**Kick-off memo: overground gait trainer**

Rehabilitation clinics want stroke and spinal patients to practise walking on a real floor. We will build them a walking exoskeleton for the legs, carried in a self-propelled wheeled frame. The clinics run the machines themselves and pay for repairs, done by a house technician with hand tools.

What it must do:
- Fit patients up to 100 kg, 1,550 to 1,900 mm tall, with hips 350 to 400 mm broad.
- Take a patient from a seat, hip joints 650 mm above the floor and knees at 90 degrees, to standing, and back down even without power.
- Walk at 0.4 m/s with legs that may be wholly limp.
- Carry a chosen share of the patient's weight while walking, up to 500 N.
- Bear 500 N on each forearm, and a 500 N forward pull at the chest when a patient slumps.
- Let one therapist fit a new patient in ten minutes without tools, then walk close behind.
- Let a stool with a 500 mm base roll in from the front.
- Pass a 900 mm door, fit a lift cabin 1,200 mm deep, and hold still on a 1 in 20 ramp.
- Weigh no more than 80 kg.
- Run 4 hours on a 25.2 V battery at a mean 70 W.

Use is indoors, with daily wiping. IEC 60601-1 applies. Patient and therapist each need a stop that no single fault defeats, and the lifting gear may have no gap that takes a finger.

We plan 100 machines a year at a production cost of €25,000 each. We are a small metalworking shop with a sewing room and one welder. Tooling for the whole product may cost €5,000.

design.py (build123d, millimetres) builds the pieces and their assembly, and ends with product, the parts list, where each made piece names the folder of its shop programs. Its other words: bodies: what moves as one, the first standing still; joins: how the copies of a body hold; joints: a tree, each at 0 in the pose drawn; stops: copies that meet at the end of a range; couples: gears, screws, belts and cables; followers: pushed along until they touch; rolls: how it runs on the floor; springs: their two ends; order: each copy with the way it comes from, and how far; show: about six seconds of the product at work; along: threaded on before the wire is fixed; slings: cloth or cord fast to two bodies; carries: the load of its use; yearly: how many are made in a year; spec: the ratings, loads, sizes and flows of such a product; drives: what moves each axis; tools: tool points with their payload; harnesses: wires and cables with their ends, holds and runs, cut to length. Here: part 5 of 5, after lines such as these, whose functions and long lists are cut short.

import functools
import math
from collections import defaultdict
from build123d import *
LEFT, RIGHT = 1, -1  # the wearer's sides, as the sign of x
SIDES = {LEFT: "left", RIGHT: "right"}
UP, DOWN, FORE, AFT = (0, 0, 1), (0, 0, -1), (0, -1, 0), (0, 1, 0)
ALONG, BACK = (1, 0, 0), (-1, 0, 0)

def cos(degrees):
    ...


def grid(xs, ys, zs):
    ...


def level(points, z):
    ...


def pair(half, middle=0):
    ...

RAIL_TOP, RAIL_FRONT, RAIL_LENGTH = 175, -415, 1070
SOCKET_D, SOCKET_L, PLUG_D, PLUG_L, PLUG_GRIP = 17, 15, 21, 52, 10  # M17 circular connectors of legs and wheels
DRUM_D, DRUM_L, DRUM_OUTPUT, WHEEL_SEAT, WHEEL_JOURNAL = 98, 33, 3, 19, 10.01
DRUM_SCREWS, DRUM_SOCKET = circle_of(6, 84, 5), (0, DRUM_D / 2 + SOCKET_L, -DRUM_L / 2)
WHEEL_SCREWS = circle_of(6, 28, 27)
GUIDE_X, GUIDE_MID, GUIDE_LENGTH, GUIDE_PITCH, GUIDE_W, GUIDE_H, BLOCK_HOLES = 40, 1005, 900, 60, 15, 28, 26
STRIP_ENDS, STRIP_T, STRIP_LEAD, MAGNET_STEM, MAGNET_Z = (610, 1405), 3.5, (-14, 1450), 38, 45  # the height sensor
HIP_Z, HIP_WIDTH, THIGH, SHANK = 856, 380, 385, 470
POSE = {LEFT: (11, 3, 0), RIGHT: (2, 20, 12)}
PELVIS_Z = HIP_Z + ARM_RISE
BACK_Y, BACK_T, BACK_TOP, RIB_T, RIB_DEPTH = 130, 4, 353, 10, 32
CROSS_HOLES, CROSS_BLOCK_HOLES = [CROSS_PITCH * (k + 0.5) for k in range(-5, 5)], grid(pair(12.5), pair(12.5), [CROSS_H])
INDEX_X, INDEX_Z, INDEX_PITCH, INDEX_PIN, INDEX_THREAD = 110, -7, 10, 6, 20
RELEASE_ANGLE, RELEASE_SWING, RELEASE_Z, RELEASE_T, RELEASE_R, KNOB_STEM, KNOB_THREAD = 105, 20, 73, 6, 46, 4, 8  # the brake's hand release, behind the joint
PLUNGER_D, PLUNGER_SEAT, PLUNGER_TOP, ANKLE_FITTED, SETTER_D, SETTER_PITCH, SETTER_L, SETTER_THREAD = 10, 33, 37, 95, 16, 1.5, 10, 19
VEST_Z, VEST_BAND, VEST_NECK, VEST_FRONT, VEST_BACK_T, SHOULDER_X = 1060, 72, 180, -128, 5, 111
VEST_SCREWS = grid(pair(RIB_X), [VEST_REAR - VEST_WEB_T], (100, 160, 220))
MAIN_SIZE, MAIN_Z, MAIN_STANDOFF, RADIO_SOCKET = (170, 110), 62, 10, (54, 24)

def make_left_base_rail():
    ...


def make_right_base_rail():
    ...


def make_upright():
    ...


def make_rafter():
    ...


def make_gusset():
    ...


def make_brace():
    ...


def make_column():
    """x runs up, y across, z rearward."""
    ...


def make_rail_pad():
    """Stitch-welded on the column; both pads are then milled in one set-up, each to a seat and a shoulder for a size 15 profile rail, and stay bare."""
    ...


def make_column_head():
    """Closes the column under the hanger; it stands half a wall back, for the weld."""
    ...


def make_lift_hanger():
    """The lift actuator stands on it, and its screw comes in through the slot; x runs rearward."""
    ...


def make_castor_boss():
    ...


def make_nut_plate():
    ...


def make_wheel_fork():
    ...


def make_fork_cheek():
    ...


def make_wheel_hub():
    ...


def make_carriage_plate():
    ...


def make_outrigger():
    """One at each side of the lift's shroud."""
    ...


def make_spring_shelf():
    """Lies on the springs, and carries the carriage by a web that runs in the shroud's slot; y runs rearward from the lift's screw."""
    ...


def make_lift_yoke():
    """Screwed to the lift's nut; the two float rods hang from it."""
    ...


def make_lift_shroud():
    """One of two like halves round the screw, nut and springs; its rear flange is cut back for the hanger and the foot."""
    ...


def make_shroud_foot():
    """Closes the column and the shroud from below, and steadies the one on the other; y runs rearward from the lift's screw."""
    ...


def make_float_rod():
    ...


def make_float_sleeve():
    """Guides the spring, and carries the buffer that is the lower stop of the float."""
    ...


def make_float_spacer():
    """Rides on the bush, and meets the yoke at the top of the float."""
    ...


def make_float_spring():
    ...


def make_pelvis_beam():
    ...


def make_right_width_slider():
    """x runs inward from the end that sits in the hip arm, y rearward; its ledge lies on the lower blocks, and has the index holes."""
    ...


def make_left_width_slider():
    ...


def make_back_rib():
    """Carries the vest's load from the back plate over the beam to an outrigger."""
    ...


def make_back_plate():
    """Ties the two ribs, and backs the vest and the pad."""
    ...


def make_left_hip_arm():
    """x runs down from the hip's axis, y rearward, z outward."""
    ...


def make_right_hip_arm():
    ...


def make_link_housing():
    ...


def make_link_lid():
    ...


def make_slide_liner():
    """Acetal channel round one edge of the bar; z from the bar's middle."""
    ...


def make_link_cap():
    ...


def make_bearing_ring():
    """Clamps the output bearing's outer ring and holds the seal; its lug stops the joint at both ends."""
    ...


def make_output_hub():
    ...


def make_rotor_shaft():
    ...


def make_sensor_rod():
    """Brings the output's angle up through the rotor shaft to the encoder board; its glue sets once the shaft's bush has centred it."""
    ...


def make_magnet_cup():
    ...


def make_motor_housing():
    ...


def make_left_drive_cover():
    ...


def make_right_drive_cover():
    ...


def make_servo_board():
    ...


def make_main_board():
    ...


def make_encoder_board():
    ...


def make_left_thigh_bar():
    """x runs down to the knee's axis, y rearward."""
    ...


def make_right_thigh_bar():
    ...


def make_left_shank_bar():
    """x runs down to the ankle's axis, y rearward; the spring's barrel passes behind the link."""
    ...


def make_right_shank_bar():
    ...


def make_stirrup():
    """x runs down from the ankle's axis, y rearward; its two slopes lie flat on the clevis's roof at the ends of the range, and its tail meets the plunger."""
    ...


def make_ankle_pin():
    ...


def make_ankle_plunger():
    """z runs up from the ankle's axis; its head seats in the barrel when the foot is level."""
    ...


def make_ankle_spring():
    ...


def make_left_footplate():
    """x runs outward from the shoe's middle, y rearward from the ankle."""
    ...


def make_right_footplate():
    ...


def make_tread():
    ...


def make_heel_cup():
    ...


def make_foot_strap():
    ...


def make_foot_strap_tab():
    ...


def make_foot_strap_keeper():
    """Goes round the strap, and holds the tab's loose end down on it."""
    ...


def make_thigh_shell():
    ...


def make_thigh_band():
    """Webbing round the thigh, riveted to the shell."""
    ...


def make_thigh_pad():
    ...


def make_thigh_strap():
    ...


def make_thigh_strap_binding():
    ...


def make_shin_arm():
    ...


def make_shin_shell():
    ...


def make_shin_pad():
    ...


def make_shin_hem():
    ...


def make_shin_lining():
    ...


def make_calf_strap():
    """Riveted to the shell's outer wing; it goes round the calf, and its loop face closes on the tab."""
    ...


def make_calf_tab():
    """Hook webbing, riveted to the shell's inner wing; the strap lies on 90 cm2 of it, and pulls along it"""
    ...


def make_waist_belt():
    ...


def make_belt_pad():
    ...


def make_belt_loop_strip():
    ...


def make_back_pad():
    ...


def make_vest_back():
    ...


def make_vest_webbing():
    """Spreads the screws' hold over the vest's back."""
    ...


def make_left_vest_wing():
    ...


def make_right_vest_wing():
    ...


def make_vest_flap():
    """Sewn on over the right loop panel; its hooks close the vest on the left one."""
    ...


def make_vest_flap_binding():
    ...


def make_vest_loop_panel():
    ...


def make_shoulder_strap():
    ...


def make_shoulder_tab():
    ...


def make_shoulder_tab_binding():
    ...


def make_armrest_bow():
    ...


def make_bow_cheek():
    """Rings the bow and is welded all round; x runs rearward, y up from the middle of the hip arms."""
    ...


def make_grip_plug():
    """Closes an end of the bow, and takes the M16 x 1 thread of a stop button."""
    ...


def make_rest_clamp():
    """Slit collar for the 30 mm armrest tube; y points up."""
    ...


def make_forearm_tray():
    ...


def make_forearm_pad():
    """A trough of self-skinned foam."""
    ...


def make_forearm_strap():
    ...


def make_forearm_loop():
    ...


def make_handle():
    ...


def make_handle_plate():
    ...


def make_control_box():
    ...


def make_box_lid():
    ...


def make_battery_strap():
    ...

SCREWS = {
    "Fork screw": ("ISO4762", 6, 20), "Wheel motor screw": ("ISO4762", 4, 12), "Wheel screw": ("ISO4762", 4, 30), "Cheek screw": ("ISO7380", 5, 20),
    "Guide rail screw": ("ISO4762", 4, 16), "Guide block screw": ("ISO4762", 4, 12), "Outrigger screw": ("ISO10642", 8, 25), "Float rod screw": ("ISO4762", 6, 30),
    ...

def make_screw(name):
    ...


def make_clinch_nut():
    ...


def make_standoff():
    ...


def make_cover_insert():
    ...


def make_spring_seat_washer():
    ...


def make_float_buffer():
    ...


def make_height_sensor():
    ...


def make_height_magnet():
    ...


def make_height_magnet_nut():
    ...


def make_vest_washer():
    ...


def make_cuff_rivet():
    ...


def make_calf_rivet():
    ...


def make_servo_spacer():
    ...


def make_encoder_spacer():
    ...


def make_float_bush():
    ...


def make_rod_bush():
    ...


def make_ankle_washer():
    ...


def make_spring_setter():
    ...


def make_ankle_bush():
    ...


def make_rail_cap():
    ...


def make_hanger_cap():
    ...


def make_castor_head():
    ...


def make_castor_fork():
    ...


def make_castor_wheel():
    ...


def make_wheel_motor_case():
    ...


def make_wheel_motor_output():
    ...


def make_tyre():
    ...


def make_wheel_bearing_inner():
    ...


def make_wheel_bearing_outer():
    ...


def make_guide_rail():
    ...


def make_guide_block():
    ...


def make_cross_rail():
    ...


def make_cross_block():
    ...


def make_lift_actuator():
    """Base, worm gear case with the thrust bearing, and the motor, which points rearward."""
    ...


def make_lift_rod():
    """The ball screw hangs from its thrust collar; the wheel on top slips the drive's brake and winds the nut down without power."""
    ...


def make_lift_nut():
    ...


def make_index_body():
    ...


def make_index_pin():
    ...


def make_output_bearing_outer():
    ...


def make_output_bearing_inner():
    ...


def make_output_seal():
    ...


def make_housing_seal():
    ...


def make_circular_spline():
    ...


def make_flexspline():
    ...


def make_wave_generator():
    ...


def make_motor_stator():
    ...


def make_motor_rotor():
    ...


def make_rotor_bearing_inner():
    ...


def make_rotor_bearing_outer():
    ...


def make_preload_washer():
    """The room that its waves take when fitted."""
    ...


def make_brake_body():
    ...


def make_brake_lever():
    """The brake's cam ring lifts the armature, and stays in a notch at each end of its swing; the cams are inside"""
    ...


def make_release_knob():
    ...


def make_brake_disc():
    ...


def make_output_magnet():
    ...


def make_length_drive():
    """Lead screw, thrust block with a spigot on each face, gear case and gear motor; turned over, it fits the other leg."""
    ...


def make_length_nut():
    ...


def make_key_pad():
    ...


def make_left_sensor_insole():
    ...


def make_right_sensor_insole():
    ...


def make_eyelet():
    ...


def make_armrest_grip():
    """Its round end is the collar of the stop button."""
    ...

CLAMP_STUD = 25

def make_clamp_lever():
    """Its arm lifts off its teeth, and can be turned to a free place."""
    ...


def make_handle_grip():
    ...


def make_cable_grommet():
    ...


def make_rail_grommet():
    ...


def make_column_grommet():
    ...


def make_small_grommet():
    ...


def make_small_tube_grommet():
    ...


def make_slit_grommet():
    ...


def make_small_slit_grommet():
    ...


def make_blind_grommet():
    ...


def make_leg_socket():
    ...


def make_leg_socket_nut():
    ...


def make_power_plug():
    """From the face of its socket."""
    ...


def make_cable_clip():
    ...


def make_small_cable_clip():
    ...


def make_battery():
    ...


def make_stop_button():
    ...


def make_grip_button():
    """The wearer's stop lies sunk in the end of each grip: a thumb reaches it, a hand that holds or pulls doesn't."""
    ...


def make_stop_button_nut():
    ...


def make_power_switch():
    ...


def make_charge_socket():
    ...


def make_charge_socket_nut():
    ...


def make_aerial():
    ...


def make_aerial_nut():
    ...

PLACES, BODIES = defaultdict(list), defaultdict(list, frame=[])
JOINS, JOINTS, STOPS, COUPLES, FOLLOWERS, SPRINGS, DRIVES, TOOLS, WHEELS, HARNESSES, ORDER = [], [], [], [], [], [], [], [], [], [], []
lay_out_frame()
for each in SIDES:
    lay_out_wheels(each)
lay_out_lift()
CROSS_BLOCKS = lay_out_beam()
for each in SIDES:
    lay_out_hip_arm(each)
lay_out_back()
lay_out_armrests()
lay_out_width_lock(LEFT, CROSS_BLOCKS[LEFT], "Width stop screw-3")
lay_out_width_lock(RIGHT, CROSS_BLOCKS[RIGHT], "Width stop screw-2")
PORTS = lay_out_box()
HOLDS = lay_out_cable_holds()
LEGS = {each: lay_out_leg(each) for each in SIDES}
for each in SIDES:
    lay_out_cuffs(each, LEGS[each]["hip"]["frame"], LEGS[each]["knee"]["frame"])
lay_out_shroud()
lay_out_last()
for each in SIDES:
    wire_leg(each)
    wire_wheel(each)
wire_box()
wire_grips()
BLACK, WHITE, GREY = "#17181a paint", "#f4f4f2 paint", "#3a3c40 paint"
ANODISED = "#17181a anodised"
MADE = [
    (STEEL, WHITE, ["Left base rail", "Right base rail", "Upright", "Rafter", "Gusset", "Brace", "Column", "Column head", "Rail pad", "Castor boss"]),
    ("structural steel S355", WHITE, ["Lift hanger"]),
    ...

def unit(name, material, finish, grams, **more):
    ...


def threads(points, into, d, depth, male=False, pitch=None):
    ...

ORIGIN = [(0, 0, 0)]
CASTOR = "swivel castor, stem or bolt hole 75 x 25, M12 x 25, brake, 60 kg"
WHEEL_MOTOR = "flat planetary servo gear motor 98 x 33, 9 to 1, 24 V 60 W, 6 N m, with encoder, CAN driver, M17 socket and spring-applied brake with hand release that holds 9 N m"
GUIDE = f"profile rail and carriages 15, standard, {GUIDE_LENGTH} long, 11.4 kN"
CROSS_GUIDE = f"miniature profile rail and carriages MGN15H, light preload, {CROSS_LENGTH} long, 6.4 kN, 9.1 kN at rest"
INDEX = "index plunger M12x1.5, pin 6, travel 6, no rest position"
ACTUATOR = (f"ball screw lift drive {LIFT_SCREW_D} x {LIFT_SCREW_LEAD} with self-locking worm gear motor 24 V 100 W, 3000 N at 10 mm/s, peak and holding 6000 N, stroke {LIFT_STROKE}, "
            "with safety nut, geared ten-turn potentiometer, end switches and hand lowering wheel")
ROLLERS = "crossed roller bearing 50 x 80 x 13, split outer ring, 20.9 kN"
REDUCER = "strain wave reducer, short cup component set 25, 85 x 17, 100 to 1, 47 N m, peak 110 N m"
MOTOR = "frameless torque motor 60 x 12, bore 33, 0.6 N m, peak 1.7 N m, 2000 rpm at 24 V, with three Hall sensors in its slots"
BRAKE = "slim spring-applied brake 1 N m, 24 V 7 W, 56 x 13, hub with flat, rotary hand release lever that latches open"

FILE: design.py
SPINDLE = "lead screw drive with folded-back gear motor 16 x 57, 24 V 5 W, Tr8 x 1.5, stroke 170, 250 N at 2.5 mm/s, self-locking, holds 1500 N, with Hall pulse sensor, thrust block and peg nut"
INSOLE = "insole with heel and toe pressure films, 3.3 V"
STOP_BUTTON = "emergency stop button 16 mm, 30 mm head, twist release, 2 NC, round body"
LEG_SOCKET = "M17 panel socket, 5 poles, 20 A, solder cups, M16 x 1.5 tail with nut"
CHARGE_SOCKET = "barrel socket for the charger, 5.5 x 2.5, M12, 30 V 5 A"
AERIAL = "stub aerial 2.4 GHz on an SMA bulkhead, with nut and U.FL lead"
BOUGHT = {
    **{name: {"bought": f"{kind} M{d}x{length}", "finish": "stainless steel" if name.startswith(("Ankle", "Lid")) else "blackened steel"} for name, (kind, d, length) in SCREWS.items()},
    "Height magnet nut": {"bought": "ISO4035 M8"},
    "Clinch nut": {"bought": "CLINCH M4"}, "Standoff": {"bought": f"STANDOFF M3x{MAIN_STANDOFF}"}, "Cover insert": {"bought": "INSERT M3x6"},
    "Output magnet": unit("diametrically magnetised encoder magnet 6 x 2.5, N35", "neodymium", "nickel", 0.5),
    "Wheel bearing inner": {"bought": "BEARING 6800"}, "Wheel bearing outer": {"bought": "BEARING 6800"},
    "Rotor bearing inner": {"bought": "BEARING 6800"}, "Rotor bearing outer": {"bought": "BEARING 6800"},
    "Spring seat washer": unit("large washer 6.4 x 36 x 3", "steel", "zinc steel", 23),
    "Float buffer": unit("elastomer buffer ring 25 x 10.5 x 10, 90 Shore A", "polyurethane rubber", "#b5451b rubber", 5),
    "Ankle washer": unit("washer 6.4 x 20 x 1.5", "stainless steel", "stainless steel", 3.3),
    "Spring setter": unit("flat-point set screw M16 x 1.5 x 10, with locking patch", "stainless steel", "stainless steel", 11, threads=threads(ORIGIN, DOWN, SETTER_D, SETTER_L, True, SETTER_PITCH)),
    "Cuff rivet": unit("semi-tubular rivet 5 x 10, flat head 12", "stainless steel", "stainless steel", 2, set=True),
    "Calf rivet": unit("semi-tubular rivet 5 x 9, flat head 12, black", "stainless steel", "blackened steel", 1.9, set=True),
    "Vest washer": unit("flanged compression limiter for M5, sleeve 7.8 x 7, flange 25", "steel", "blackened steel", 5.1),
    "Servo spacer": unit("aluminium round spacer M2.5 x 13, plain, outside 5", "aluminium", "aluminium", 0.5),
    "Encoder spacer": unit("aluminium round spacer M2.5 x 14, plain, outside 5", "aluminium", "aluminium", 0.5),
    "Float bush": unit("steel-backed composite bush 10 x 12 x 17 with flange 18", "bronze", "bronze", 5.5),
    "Rod bush": unit("plain polymer bush 4 x 5.5 x 4", "bearing plastic", "#d8cfa8 plastic", 0.1),
    "Ankle bush": unit("steel-backed composite bush 16 x 18 x 12, 250 MPa at rest", "bronze", "bronze", 5),
    "Rail cap": unit("short tube end plug for tube 60 x 60 x 1.5", "polyethylene", "#2b2b2d plastic", 20),
    "Hanger cap": unit("short tube end plug for tube 50 x 30 x 2", "polyethylene", "#2b2b2d plastic", 9),
    "Castor head": unit(CASTOR, "zinc steel", "zinc steel", 69, threads=threads(ORIGIN, UP, 12, 25, True)),
    "Castor fork": unit(CASTOR, "zinc steel", "zinc steel", 156),
    "Castor wheel": unit(CASTOR, "rubber", "grey", 101),
    "Wheel motor case": unit(WHEEL_MOTOR, "aluminium", ANODISED, 740, threads=threads(level(DRUM_SCREWS, 0), DOWN, 4, 9) + threads([DRUM_SOCKET], FORE, SOCKET_D, PLUG_GRIP, True, 1)),
    "Wheel motor output": unit(WHEEL_MOTOR, "steel", "steel", 95, threads=threads(level(WHEEL_SCREWS, DRUM_OUTPUT), DOWN, 4, 8)),
    "Tyre": unit("solid rubber tyre 110 x 28, grooved bore 78 to stretch over a ribbed rim of 80, block tread", "rubber", "#38383a rubber", 140),
    "Guide rail": unit(GUIDE, "bearing steel", "ground steel", 986),
    "Guide block": unit(GUIDE, "bearing steel", "ground steel", 180, threads=threads(grid(pair(BLOCK_HOLES / 2), pair(BLOCK_HOLES / 2), [GUIDE_H]), DOWN, 4, 5.5)),
    "Lift actuator": unit(ACTUATOR, "steel and zinc", BLACK, 1250),
    "Lift rod": unit(ACTUATOR, "hardened steel", "ground steel", 1200),
    "Lift nut": unit(ACTUATOR, "bearing steel", "ground steel", 190),
    "Height sensor": unit("magnetic foil potentiometer 750 mm, 10 kOhm, 3.3 V, self-adhesive", "polyester", "black plastic", 66),
    "Height magnet": unit("wiper magnet for a foil potentiometer, in a threaded stem M8 x 38", "brass", "nickel", 13, threads=threads(ORIGIN, UP, 8, MAGNET_STEM, True)),
    "Cross rail": unit(CROSS_GUIDE, "bearing steel", "ground steel", 413),
    "Cross block": unit(CROSS_GUIDE, "bearing steel", "ground steel", 92, threads=threads(CROSS_BLOCK_HOLES, DOWN, 3, 4)),
    "Index body": unit(INDEX, "steel", "blackened steel", 16, threads=threads([(0, 0, -1)], DOWN, 12, INDEX_THREAD - 1, True, 1.5)),
    "Index pin": unit(INDEX, "steel", "black plastic", 16),
    "Output bearing outer": unit(ROLLERS, "bearing steel", "ground steel", 157),
    "Output bearing inner": unit(ROLLERS, "bearing steel", "ground steel", 113),
    "Output seal": unit("lip seal 60 x 70 x 3, NBR", "rubber NBR", "black rubber", 4),
    "Housing seal": unit("O-ring 85 x 1.5, NBR", "rubber NBR", "black rubber", 0.6),
    "Circular spline": unit(REDUCER, "cast iron", "grey steel", 120),
    "Flexspline": unit(REDUCER, "alloy steel", "bright steel", 42),
    "Wave generator": unit(REDUCER, "bearing steel", "bright steel", 90),
    "Motor stator": unit(MOTOR, "laminated silicon steel and copper", "copper", 155),
    "Motor rotor": unit(MOTOR, "steel ring with neodymium magnets", "nickel", 54),
    "Preload washer": unit("nested wave washer for a bearing of 19, 15 x 18.8, three turns of 0.25, free height 2.8, 120 N at 1.6", "spring steel", "blackened steel", 0.6),
    "Brake body": unit(BRAKE, "steel", "zinc steel", 150),
    "Brake disc": unit(BRAKE, "steel", "grey steel", 15),
    "Brake lever": unit(BRAKE, "steel", "zinc steel", 14, threads=threads([(RELEASE_R, 0, RELEASE_Z)], BACK, KNOB_STEM, KNOB_THREAD + 2)),
    "Release knob": unit("lever knob 16 x 14 on a steel stem, M4 x 8", "pa6 and steel", "red plastic", 5, threads=threads(ORIGIN, DOWN, KNOB_STEM, KNOB_THREAD, True)),
    "Length drive": unit(SPINDLE, "steel", "steel", 150),
    "Length nut": unit(SPINDLE, "bronze", "bronze", 22),
    "Key pad": unit("membrane key pad, up and down keys, 35 x 16, self-adhesive, 3.3 V", "polyester", "#45474b plastic", 2),
    "Left sensor insole": unit(INSOLE + ", left", "rubber", "black rubber", 45),
    "Right sensor insole": unit(INSOLE + ", right", "rubber", "black rubber", 45),
    "Eyelet": unit("rolled-rim textile eyelet, barrel 6, rim 12, grip 5", "brass", "nickel", 0.6),
    "Armrest grip": unit("rubber grip for tube 30, 118 long, round end with a 22 mouth for a button", "rubber", "#48484a rubber", 66),
    "Clamp lever": unit("adjustable clamping lever, arm 45, stud M5 x 25", "steel and zinc", BLACK, 32, threads=threads(ORIGIN, DOWN, 5, CLAMP_STUD, True)),
    "Handle grip": unit("self-adhesive foam grip tape, wound on tube 25", "foam", "#2c2c2e foam", 10),
    "Cable grommet": unit("strain relief grommet for a 10 mm hole, cable 6, 2 mm panel", "rubber", "grey rubber", 0.6),
    "Rail grommet": unit("strain relief grommet for a 10 mm hole, cable 6, 1.5 mm panel", "rubber", "grey rubber", 0.6),
    "Column grommet": unit("strain relief grommet for a 10 mm hole, cable 6, 3 mm panel", "rubber", "grey rubber", 0.7),
    "Small grommet": unit("strain relief grommet for a 10 mm hole, cable 3, 2 mm panel", "rubber", "grey rubber", 0.7),
    "Small tube grommet": unit("strain relief grommet for a 10 mm hole, cable 3, 3 mm panel", "rubber", "grey rubber", 0.7),
    "Slit grommet": unit("slit strain relief grommet for a 14 mm hole, cable 6, 2 mm panel", "rubber", "grey rubber", 1.2),
    "Small slit grommet": unit("slit strain relief grommet for a 14 mm hole, cable 3, 2 mm panel", "rubber", "grey rubber", 1.3),
    "Blind grommet": unit("blind grommet for a 14 mm hole, 2 mm panel", "rubber", "white rubber", 1.3),
    "Leg socket": unit(LEG_SOCKET, "zinc", "nickel", 22, threads=threads(ORIGIN, DOWN, 16, 10, True, 1.5) + threads([(0, 0, SOCKET_L)], DOWN, SOCKET_D, PLUG_GRIP, True, 1)),
    "Leg socket nut": unit(LEG_SOCKET, "brass", "nickel", 4, threads=threads([(0, 0, -2)], DOWN, 16, 4, pitch=1.5)),
    "Power plug": unit("M17 cable plug, 5 poles, 20 A", "zinc", "nickel", 45, threads=threads(ORIGIN, DOWN, SOCKET_D, PLUG_GRIP, pitch=1)),
    "Cable clip": unit("nylon P-clip 6 mm, 10 wide, M5", "pa6", "black plastic", 0.6),
    "Small cable clip": unit("nylon P-clip 3 mm, 10 wide, M4", "pa6", "black plastic", 0.5),
    "Battery": unit("lithium-ion battery pack 7S4P 25.2 V 14 Ah 353 Wh, 40 A, with protection board and thermistor", "lithium cells in pvc", "blue plastic", 1500),
    "Stop button": unit(STOP_BUTTON, "pa6", "red plastic", 16, threads=threads(ORIGIN, DOWN, 16, 9.5, True, 1)),
    "Grip button": unit("latching push button 16 mm, 19 mm flat head, push to release, 2 NC, round body", "pa6", "#48484a plastic", 10, threads=threads(ORIGIN, DOWN, 16, 9.5, True, 1)),
    "Stop button nut": unit(STOP_BUTTON, "pa6", "grey plastic", 1.5, threads=threads([(0, 0, -2)], DOWN, 16, 4, pitch=1)),
    "Aerial": unit(AERIAL, "brass", "black plastic", 6, threads=threads(ORIGIN, DOWN, 6.35, 10, True, 0.7)),
    "Aerial nut": unit(AERIAL, "brass", "nickel", 0.5, threads=threads([(0, 0, -2)], DOWN, 6.35, 2, pitch=0.7)),
    "Power switch": {"bought": "SWITCH rocker"},
    "Charge socket": unit(CHARGE_SOCKET, "brass", "nickel", 8, threads=threads(ORIGIN, DOWN, 12, 10, True, 1)),
    "Charge socket nut": unit(CHARGE_SOCKET, "brass", "nickel", 2, threads=threads([(0, 0, -2)], DOWN, 12, 2.5, pitch=1)),
}


def copies(name, piece):
    return [at * piece for at in PLACES[name]]


STANCE, TOE_OFF, SWING, HIGH_KNEE, HEEL_STRIKE = (0, 4, 4), (-8, 3, 11), (28, 58, 0), (70, 85, 0), (20, 4, -8)
RELIEF = 50  # the lift's rise at which the float carries about 30 kg of the wearer


def stride(seconds, left, right, rise, roll, lift=RELIEF):
    """A moment of the gait: each leg's hip flexion, knee flexion and toes-up angle; the lift stands, and the hips rise and fall on the float."""
    angles = {f"{SIDES[side]} {name}": angle - POSE[side][k] for side, leg in ((LEFT, left), (RIGHT, right)) for k, (name, angle) in enumerate(zip(("hip", "knee", "ankle"), leg))}
    return {"move": {**angles, "lift": lift, "float": rise - lift, "roll": roll}, "seconds": seconds}


def both(seconds, moves, **more):
    """The same moves on both sides."""
    return {"move": {**{f"{name} {part}": by for name in SIDES.values() for part, by in moves.items()}, **more}, "seconds": seconds}


def crouch(seconds, bend):
    """On the way between standing and sitting, with the shanks plumb and the soles just off the floor."""
    leg, rise = (bend, bend, 0), round(SHANK + THIGH * cos(bend) + 20 - HIP_Z)
    return stride(seconds, leg, leg, rise, 0, rise)


if __name__ == "__main__":
    assembly = Compound(children=[
        *copies("Column", make_column()),  # Column
        *copies("Rafter", make_rafter()),  # Rafter
        *copies("Upright", make_upright()),  # Upright
        *copies("Brace", make_brace()),  # Brace
        *copies("Left base rail", make_left_base_rail()),  # Left base rail
        *copies("Gusset", make_gusset()),  # Gusset
        *copies("Castor boss", make_castor_boss()),  # Castor boss
        *copies("Right base rail", make_right_base_rail()),  # Right base rail
        *copies("Column head", make_column_head()),  # Column head
        *copies("Lift hanger", make_lift_hanger()),  # Lift hanger
        *copies("Rail pad", make_rail_pad()),  # Rail pad
        *copies("Nut plate", make_nut_plate()),  # Nut plate
        *copies("Wheel fork", make_wheel_fork()),  # Wheel fork
        *copies("Fork screw", make_screw("Fork screw")),  # Fork screw
        *copies("Wheel motor case", make_wheel_motor_case()),  # Wheel motor case
        *copies("Wheel motor output", make_wheel_motor_output()),  # Wheel motor output
        *copies("Wheel motor screw", make_screw("Wheel motor screw")),  # Wheel motor screw
        *copies("Wheel hub", make_wheel_hub()),  # Wheel hub
        *copies("Tyre", make_tyre()),  # Tyre
        *copies("Wheel bearing outer", make_wheel_bearing_outer()),  # Wheel bearing outer
        *copies("Wheel bearing inner", make_wheel_bearing_inner()),  # Wheel bearing inner
        *copies("Wheel screw", make_screw("Wheel screw")),  # Wheel screw
        *copies("Fork cheek", make_fork_cheek()),  # Fork cheek
        *copies("Cheek screw", make_screw("Cheek screw")),  # Cheek screw
        *copies("Castor head", make_castor_head()),  # Castor head
        *copies("Castor fork", make_castor_fork()),  # Castor fork
        *copies("Castor wheel", make_castor_wheel()),  # Castor wheel
        *copies("Rail cap", make_rail_cap()),  # Rail cap
        *copies("Guide rail", make_guide_rail()),  # Guide rail
        *copies("Guide rail screw", make_screw("Guide rail screw")),  # Guide rail screw
        *copies("Guide block", make_guide_block()),  # Guide block
        *copies("Height sensor", make_height_sensor()),  # Height sensor
        *copies("Carriage plate", make_carriage_plate()),  # Carriage plate
        *copies("Height magnet", make_height_magnet()),  # Height magnet
        *copies("Height magnet nut", make_height_magnet_nut()),  # Height magnet nut
        *copies("Outrigger", make_outrigger()),  # Outrigger
        *copies("Outrigger screw", make_screw("Outrigger screw")),  # Outrigger screw
        *copies("Guide block screw", make_screw("Guide block screw")),  # Guide block screw
        *copies("Lift actuator", make_lift_actuator()),  # Lift actuator
        *copies("Lift rod", make_lift_rod()),  # Lift rod
        *copies("Lift nut", make_lift_nut()),  # Lift nut
        *copies("Actuator screw", make_screw("Actuator screw")),  # Actuator screw
        *copies("Hanger cap", make_hanger_cap()),  # Hanger cap
        *copies("Spring shelf", make_spring_shelf()),  # Spring shelf
        *copies("Float bush", make_float_bush()),  # Float bush
        *copies("Float rod", make_float_rod()),  # Float rod
        *copies("Float buffer", make_float_buffer()),  # Float buffer
        *copies("Float sleeve", make_float_sleeve()),  # Float sleeve
        *copies("Float spring", make_float_spring()),  # Float spring
        *copies("Spring seat washer", make_spring_seat_washer()),  # Spring seat washer
        *copies("Spring seat screw", make_screw("Spring seat screw")),  # Spring seat screw
        *copies("Float spacer", make_float_spacer()),  # Float spacer
        *copies("Lift yoke", make_lift_yoke()),  # Lift yoke
        *copies("Float rod screw", make_screw("Float rod screw")),  # Float rod screw
        *copies("Shelf screw", make_screw("Shelf screw")),  # Shelf screw
        *copies("Lift nut screw", make_screw("Lift nut screw")),  # Lift nut screw
        *copies("Pelvis beam", make_pelvis_beam()),  # Pelvis beam
        *copies("Beam screw", make_screw("Beam screw")),  # Beam screw
        *copies("Cross rail", make_cross_rail()),  # Cross rail
        *copies("Cross rail screw", make_screw("Cross rail screw")),  # Cross rail screw
        *copies("Cross block", make_cross_block()),  # Cross block
        *copies("Width stop screw", make_screw("Width stop screw")),  # Width stop screw
        *copies("Left hip arm", make_left_hip_arm()),  # Left hip arm
        *copies("Left width slider", make_left_width_slider()),  # Left width slider
        *copies("Hip arm screw", make_screw("Hip arm screw")),  # Hip arm screw
        *copies("Slider screw", make_screw("Slider screw")),  # Slider screw
        *copies("Index body", make_index_body()),  # Index body
        *copies("Index pin", make_index_pin()),  # Index pin
        *copies("Right hip arm", make_right_hip_arm()),  # Right hip arm
        *copies("Right width slider", make_right_width_slider()),  # Right width slider
        *copies("Back plate", make_back_plate()),  # Back plate
        *copies("Back rib", make_back_rib()),  # Back rib
        *copies("Back plate screw", make_screw("Back plate screw")),  # Back plate screw
        *copies("Armrest bow", make_armrest_bow()),  # Armrest bow
        *copies("Bow cheek", make_bow_cheek()),  # Bow cheek
        *copies("Bow screw", make_screw("Bow screw")),  # Bow screw
        *copies("Rest clamp", make_rest_clamp()),  # Rest clamp
        *copies("Clamp lever", make_clamp_lever()),  # Clamp lever
        *copies("Forearm tray", make_forearm_tray()),  # Forearm tray
        *copies("Tray screw", make_screw("Tray screw")),  # Tray screw
        *copies("Forearm pad", make_forearm_pad()),  # Forearm pad
        *copies("Forearm loop", make_forearm_loop()),  # Forearm loop
        *copies("Forearm strap", make_forearm_strap()),  # Forearm strap
        *copies("Armrest grip", make_armrest_grip()),  # Armrest grip
        *copies("Handle", make_handle()),  # Handle
        *copies("Handle plate", make_handle_plate()),  # Handle plate
        *copies("Handle screw", make_screw("Handle screw")),  # Handle screw
        *copies("Handle grip", make_handle_grip()),  # Handle grip
        *copies("Control box", make_control_box()),  # Control box
        *copies("Standoff", make_standoff()),  # Standoff
        *copies("Clinch nut", make_clinch_nut()),  # Clinch nut
        *copies("Small grommet", make_small_grommet()),  # Small grommet
        *copies("Cable grommet", make_cable_grommet()),  # Cable grommet
        *copies("Stop button", make_stop_button()),  # Stop button
        *copies("Stop button nut", make_stop_button_nut()),  # Stop button nut
        *copies("Charge socket", make_charge_socket()),  # Charge socket
        *copies("Charge socket nut", make_charge_socket_nut()),  # Charge socket nut
        *copies("Aerial", make_aerial()),  # Aerial
        *copies("Aerial nut", make_aerial_nut()),  # Aerial nut
        *copies("Leg socket", make_leg_socket()),  # Leg socket
        *copies("Leg socket nut", make_leg_socket_nut()),  # Leg socket nut
        *copies("Power switch", make_power_switch()),  # Power switch
        *copies("Box screw", make_screw("Box screw")),  # Box screw
        *copies("Battery", make_battery()),  # Battery
        *copies("Battery strap", make_battery_strap()),  # Battery strap
        *copies("Main board", make_main_board()),  # Main board
        *copies("Main board screw", make_screw("Main board screw")),  # Main board screw
        *copies("Column grommet", make_column_grommet()),  # Column grommet
        *copies("Small tube grommet", make_small_tube_grommet()),  # Small tube grommet
        *copies("Small cable clip", make_small_cable_clip()),  # Small cable clip
        *copies("Cheek clip screw", make_screw("Cheek clip screw")),  # Cheek clip screw
        *copies("Grip plug", make_grip_plug()),  # Grip plug
        *copies("Grip button", make_grip_button()),  # Grip button
        *copies("Cable clip", make_cable_clip()),  # Cable clip
        *copies("Clip screw", make_screw("Clip screw")),  # Clip screw
        *copies("Rail grommet", make_rail_grommet()),  # Rail grommet
        *copies("Power plug", make_power_plug()),  # Power plug
        *copies("Link housing", make_link_housing()),  # Link housing
        *copies("Output bearing outer", make_output_bearing_outer()),  # Output bearing outer
        *copies("Output bearing inner", make_output_bearing_inner()),  # Output bearing inner
        *copies("Bearing ring", make_bearing_ring()),  # Bearing ring
        *copies("Output seal", make_output_seal()),  # Output seal
        *copies("Ring screw", make_screw("Ring screw")),  # Ring screw
        *copies("Output hub", make_output_hub()),  # Output hub
        *copies("Sensor rod", make_sensor_rod()),  # Sensor rod
        *copies("Preload washer", make_preload_washer()),  # Preload washer
        *copies("Rotor bearing outer", make_rotor_bearing_outer()),  # Rotor bearing outer
        *copies("Rotor bearing inner", make_rotor_bearing_inner()),  # Rotor bearing inner
        *copies("Flexspline", make_flexspline()),  # Flexspline
        *copies("Flexspline screw", make_screw("Flexspline screw")),  # Flexspline screw
        *copies("Circular spline", make_circular_spline()),  # Circular spline
        *copies("Housing seal", make_housing_seal()),  # Housing seal
        *copies("Rotor shaft", make_rotor_shaft()),  # Rotor shaft
        *copies("Rod bush", make_rod_bush()),  # Rod bush
        *copies("Motor rotor", make_motor_rotor()),  # Motor rotor
        *copies("Wave generator", make_wave_generator()),  # Wave generator
        *copies("Wave generator screw", make_screw("Wave generator screw")),  # Wave generator screw
        *copies("Motor housing", make_motor_housing()),  # Motor housing
        *copies("Motor stator", make_motor_stator()),  # Motor stator
        *copies("Spline screw", make_screw("Spline screw")),  # Spline screw
        *copies("Brake body", make_brake_body()),  # Brake body
        *copies("Brake lever", make_brake_lever()),  # Brake lever
        *copies("Brake disc", make_brake_disc()),  # Brake disc
        *copies("Brake screw", make_screw("Brake screw")),  # Brake screw
        *copies("Magnet cup", make_magnet_cup()),  # Magnet cup
        *copies("Output magnet", make_output_magnet()),  # Output magnet
        *copies("Encoder spacer", make_encoder_spacer()),  # Encoder spacer
        *copies("Encoder board", make_encoder_board()),  # Encoder board
        *copies("Board screw", make_screw("Board screw")),  # Board screw
        *copies("Slide liner", make_slide_liner()),  # Slide liner
        *copies("Link lid", make_link_lid()),  # Link lid
        *copies("Lid screw", make_screw("Lid screw")),  # Lid screw
        *copies("Link cap", make_link_cap()),  # Link cap
        *copies("Cap screw", make_screw("Cap screw")),  # Cap screw
        *copies("Left thigh bar", make_left_thigh_bar()),  # Left thigh bar
        *copies("Length drive", make_length_drive()),  # Length drive
        *copies("Length nut", make_length_nut()),  # Length nut
        *copies("Length drive screw", make_screw("Length drive screw")),  # Length drive screw
        *copies("Servo spacer", make_servo_spacer()),  # Servo spacer
        *copies("Servo board", make_servo_board()),  # Servo board
        *copies("Output screw", make_screw("Output screw")),  # Output screw
        *copies("Left shank bar", make_left_shank_bar()),  # Left shank bar
        *copies("Stirrup", make_stirrup()),  # Stirrup
        *copies("Ankle bush", make_ankle_bush()),  # Ankle bush
        *copies("Left footplate", make_left_footplate()),  # Left footplate
        *copies("Stirrup screw", make_screw("Stirrup screw")),  # Stirrup screw
        *copies("Heel cup", make_heel_cup()),  # Heel cup
        *copies("Heel screw", make_screw("Heel screw")),  # Heel screw
        *copies("Tread", make_tread()),  # Tread
        *copies("Left sensor insole", make_left_sensor_insole()),  # Left sensor insole
        *copies("Ankle plunger", make_ankle_plunger()),  # Ankle plunger
        *copies("Ankle spring", make_ankle_spring()),  # Ankle spring
        *copies("Spring setter", make_spring_setter()),  # Spring setter
        *copies("Ankle pin", make_ankle_pin()),  # Ankle pin
        *copies("Ankle washer", make_ankle_washer()),  # Ankle washer
        *copies("Ankle screw", make_screw("Ankle screw")),  # Ankle screw
        *copies("Ankle clip screw", make_screw("Ankle clip screw")),  # Ankle clip screw
        *copies("Foot strap", make_foot_strap()),  # Foot strap
        *copies("Foot strap keeper", make_foot_strap_keeper()),  # Foot strap keeper
        *copies("Foot strap tab", make_foot_strap_tab()),  # Foot strap tab
        *copies("Left drive cover", make_left_drive_cover()),  # Left drive cover
        *copies("Cover insert", make_cover_insert()),  # Cover insert
        *copies("Key pad", make_key_pad()),  # Key pad
        *copies("Blind grommet", make_blind_grommet()),  # Blind grommet
        *copies("Cover screw", make_screw("Cover screw")),  # Cover screw
        *copies("Release knob", make_release_knob()),  # Release knob
        *copies("Slit grommet", make_slit_grommet()),  # Slit grommet
        *copies("Small slit grommet", make_small_slit_grommet()),  # Small slit grommet
        *copies("Right thigh bar", make_right_thigh_bar()),  # Right thigh bar
        *copies("Right shank bar", make_right_shank_bar()),  # Right shank bar
        *copies("Right footplate", make_right_footplate()),  # Right footplate
        *copies("Right sensor insole", make_right_sensor_insole()),  # Right sensor insole
        *copies("Right drive cover", make_right_drive_cover()),  # Right drive cover
        *copies("Thigh shell", make_thigh_shell()),  # Thigh shell
        *copies("Cuff screw", make_screw("Cuff screw")),  # Cuff screw
        *copies("Thigh band", make_thigh_band()),  # Thigh band
        *copies("Cuff rivet", make_cuff_rivet()),  # Cuff rivet
        *copies("Thigh pad", make_thigh_pad()),  # Thigh pad
        *copies("Eyelet", make_eyelet()),  # Eyelet
        *copies("Thigh strap", make_thigh_strap()),  # Thigh strap
        *copies("Thigh strap binding", make_thigh_strap_binding()),  # Thigh strap binding
        *copies("Shin arm", make_shin_arm()),  # Shin arm
        *copies("Shin shell", make_shin_shell()),  # Shin shell
        *copies("Shin shell screw", make_screw("Shin shell screw")),  # Shin shell screw
        *copies("Shin arm screw", make_screw("Shin arm screw")),  # Shin arm screw
        *copies("Shin pad", make_shin_pad()),  # Shin pad
        *copies("Shin lining", make_shin_lining()),  # Shin lining
        *copies("Shin hem", make_shin_hem()),  # Shin hem
        *copies("Calf strap", make_calf_strap()),  # Calf strap
        *copies("Calf tab", make_calf_tab()),  # Calf tab
        *copies("Calf rivet", make_calf_rivet()),  # Calf rivet
        *copies("Lift shroud", make_lift_shroud()),  # Lift shroud
        *copies("Shroud screw", make_screw("Shroud screw")),  # Shroud screw
        *copies("Shroud foot", make_shroud_foot()),  # Shroud foot
        *copies("Shroud foot screw", make_screw("Shroud foot screw")),  # Shroud foot screw
        *copies("Box lid", make_box_lid()),  # Box lid
        *copies("Back pad", make_back_pad()),  # Back pad
        *copies("Vest back", make_vest_back()),  # Vest back
        *copies("Left vest wing", make_left_vest_wing()),  # Left vest wing
        *copies("Right vest wing", make_right_vest_wing()),  # Right vest wing
        *copies("Shoulder strap", make_shoulder_strap()),  # Shoulder strap
        *copies("Vest loop panel", make_vest_loop_panel()),  # Vest loop panel
        *copies("Shoulder tab", make_shoulder_tab()),  # Shoulder tab
        *copies("Shoulder tab binding", make_shoulder_tab_binding()),  # Shoulder tab binding
        *copies("Vest webbing", make_vest_webbing()),  # Vest webbing
        *copies("Vest flap", make_vest_flap()),  # Vest flap
        *copies("Vest flap binding", make_vest_flap_binding()),  # Vest flap binding
        *copies("Vest washer", make_vest_washer()),  # Vest washer
        *copies("Vest screw", make_screw("Vest screw")),  # Vest screw
        *copies("Waist belt", make_waist_belt()),  # Waist belt
        *copies("Belt pad", make_belt_pad()),  # Belt pad
        *copies("Belt loop strip", make_belt_loop_strip()),  # Belt loop strip
    ])

product = {
    "name": "Overground gait-training exoskeleton",
    "yearly": 100,
    "pieces": {**{name: {"folder": name.lower().replace(" ", "_"), "material": material, "finish": finish} for material, finish, names in MADE for name in names}, **BOUGHT},
    "bodies": BODIES, "joins": JOINS, "joints": JOINTS, "stops": STOPS, "couples": COUPLES, "followers": FOLLOWERS, "springs": SPRINGS, "drives": DRIVES, "harnesses": HARNESSES, "order": ORDER,
    "tools": TOOLS + [{"on": "Pelvis beam-1", "at": [0, 0, PELVIS_Z], "payload_kg": 100}],
    "slings": [["Waist belt-1", "left hip arm", "right hip arm"]],
    "rolls": {"along": list(FORE), "wheels": WHEELS},
    "carries": [{"on": ["Left hip arm-1", "Right hip arm-1"], "newtons": 1000}, {"on": ["Forearm tray-1", "Forearm tray-2"], "newtons": 1000}, {"on": ["Back plate-1"], "newtons": 1000}],
    "show": [both(0.15, {"index pin": INDEX_PIN}), both(0.6, {"thigh length": 70, "shank length": 70, "hip width": 20}, lift=210),
             both(0.6, {"thigh length": 0, "shank length": 0, "hip width": 0}, lift=RELIEF), both(0.15, {"index pin": 0}),
             *(crouch(0.3, bend) for bend in (26, 52, 78, 52, 26)), stride(0.3, STANCE, TOE_OFF, 25, 0),
             stride(0.6, STANCE, SWING, 14, 150), stride(0.6, TOE_OFF, HEEL_STRIKE, 18, 400), stride(0.6, SWING, STANCE, 14, 600),
             stride(0.6, HEEL_STRIKE, TOE_OFF, 18, 850), stride(0.9, STANCE, HIGH_KNEE, 10, 1050), stride(0.9, TOE_OFF, HEEL_STRIKE, 10, 1300)],
    "spec": {"grams": 62000, "size": [None, RAIL_LENGTH + 10, None], "volts": 25.2, "watts": 70, "run_hours": 4,
             "loads": [{"on": "Back plate-1", "newtons": 500, "way": list(FORE), "at": [0, BACK_Y, VEST_Z + VEST_SCREWS[1][2]]}]},  # the pull of a wearer who slumps in the vest
}
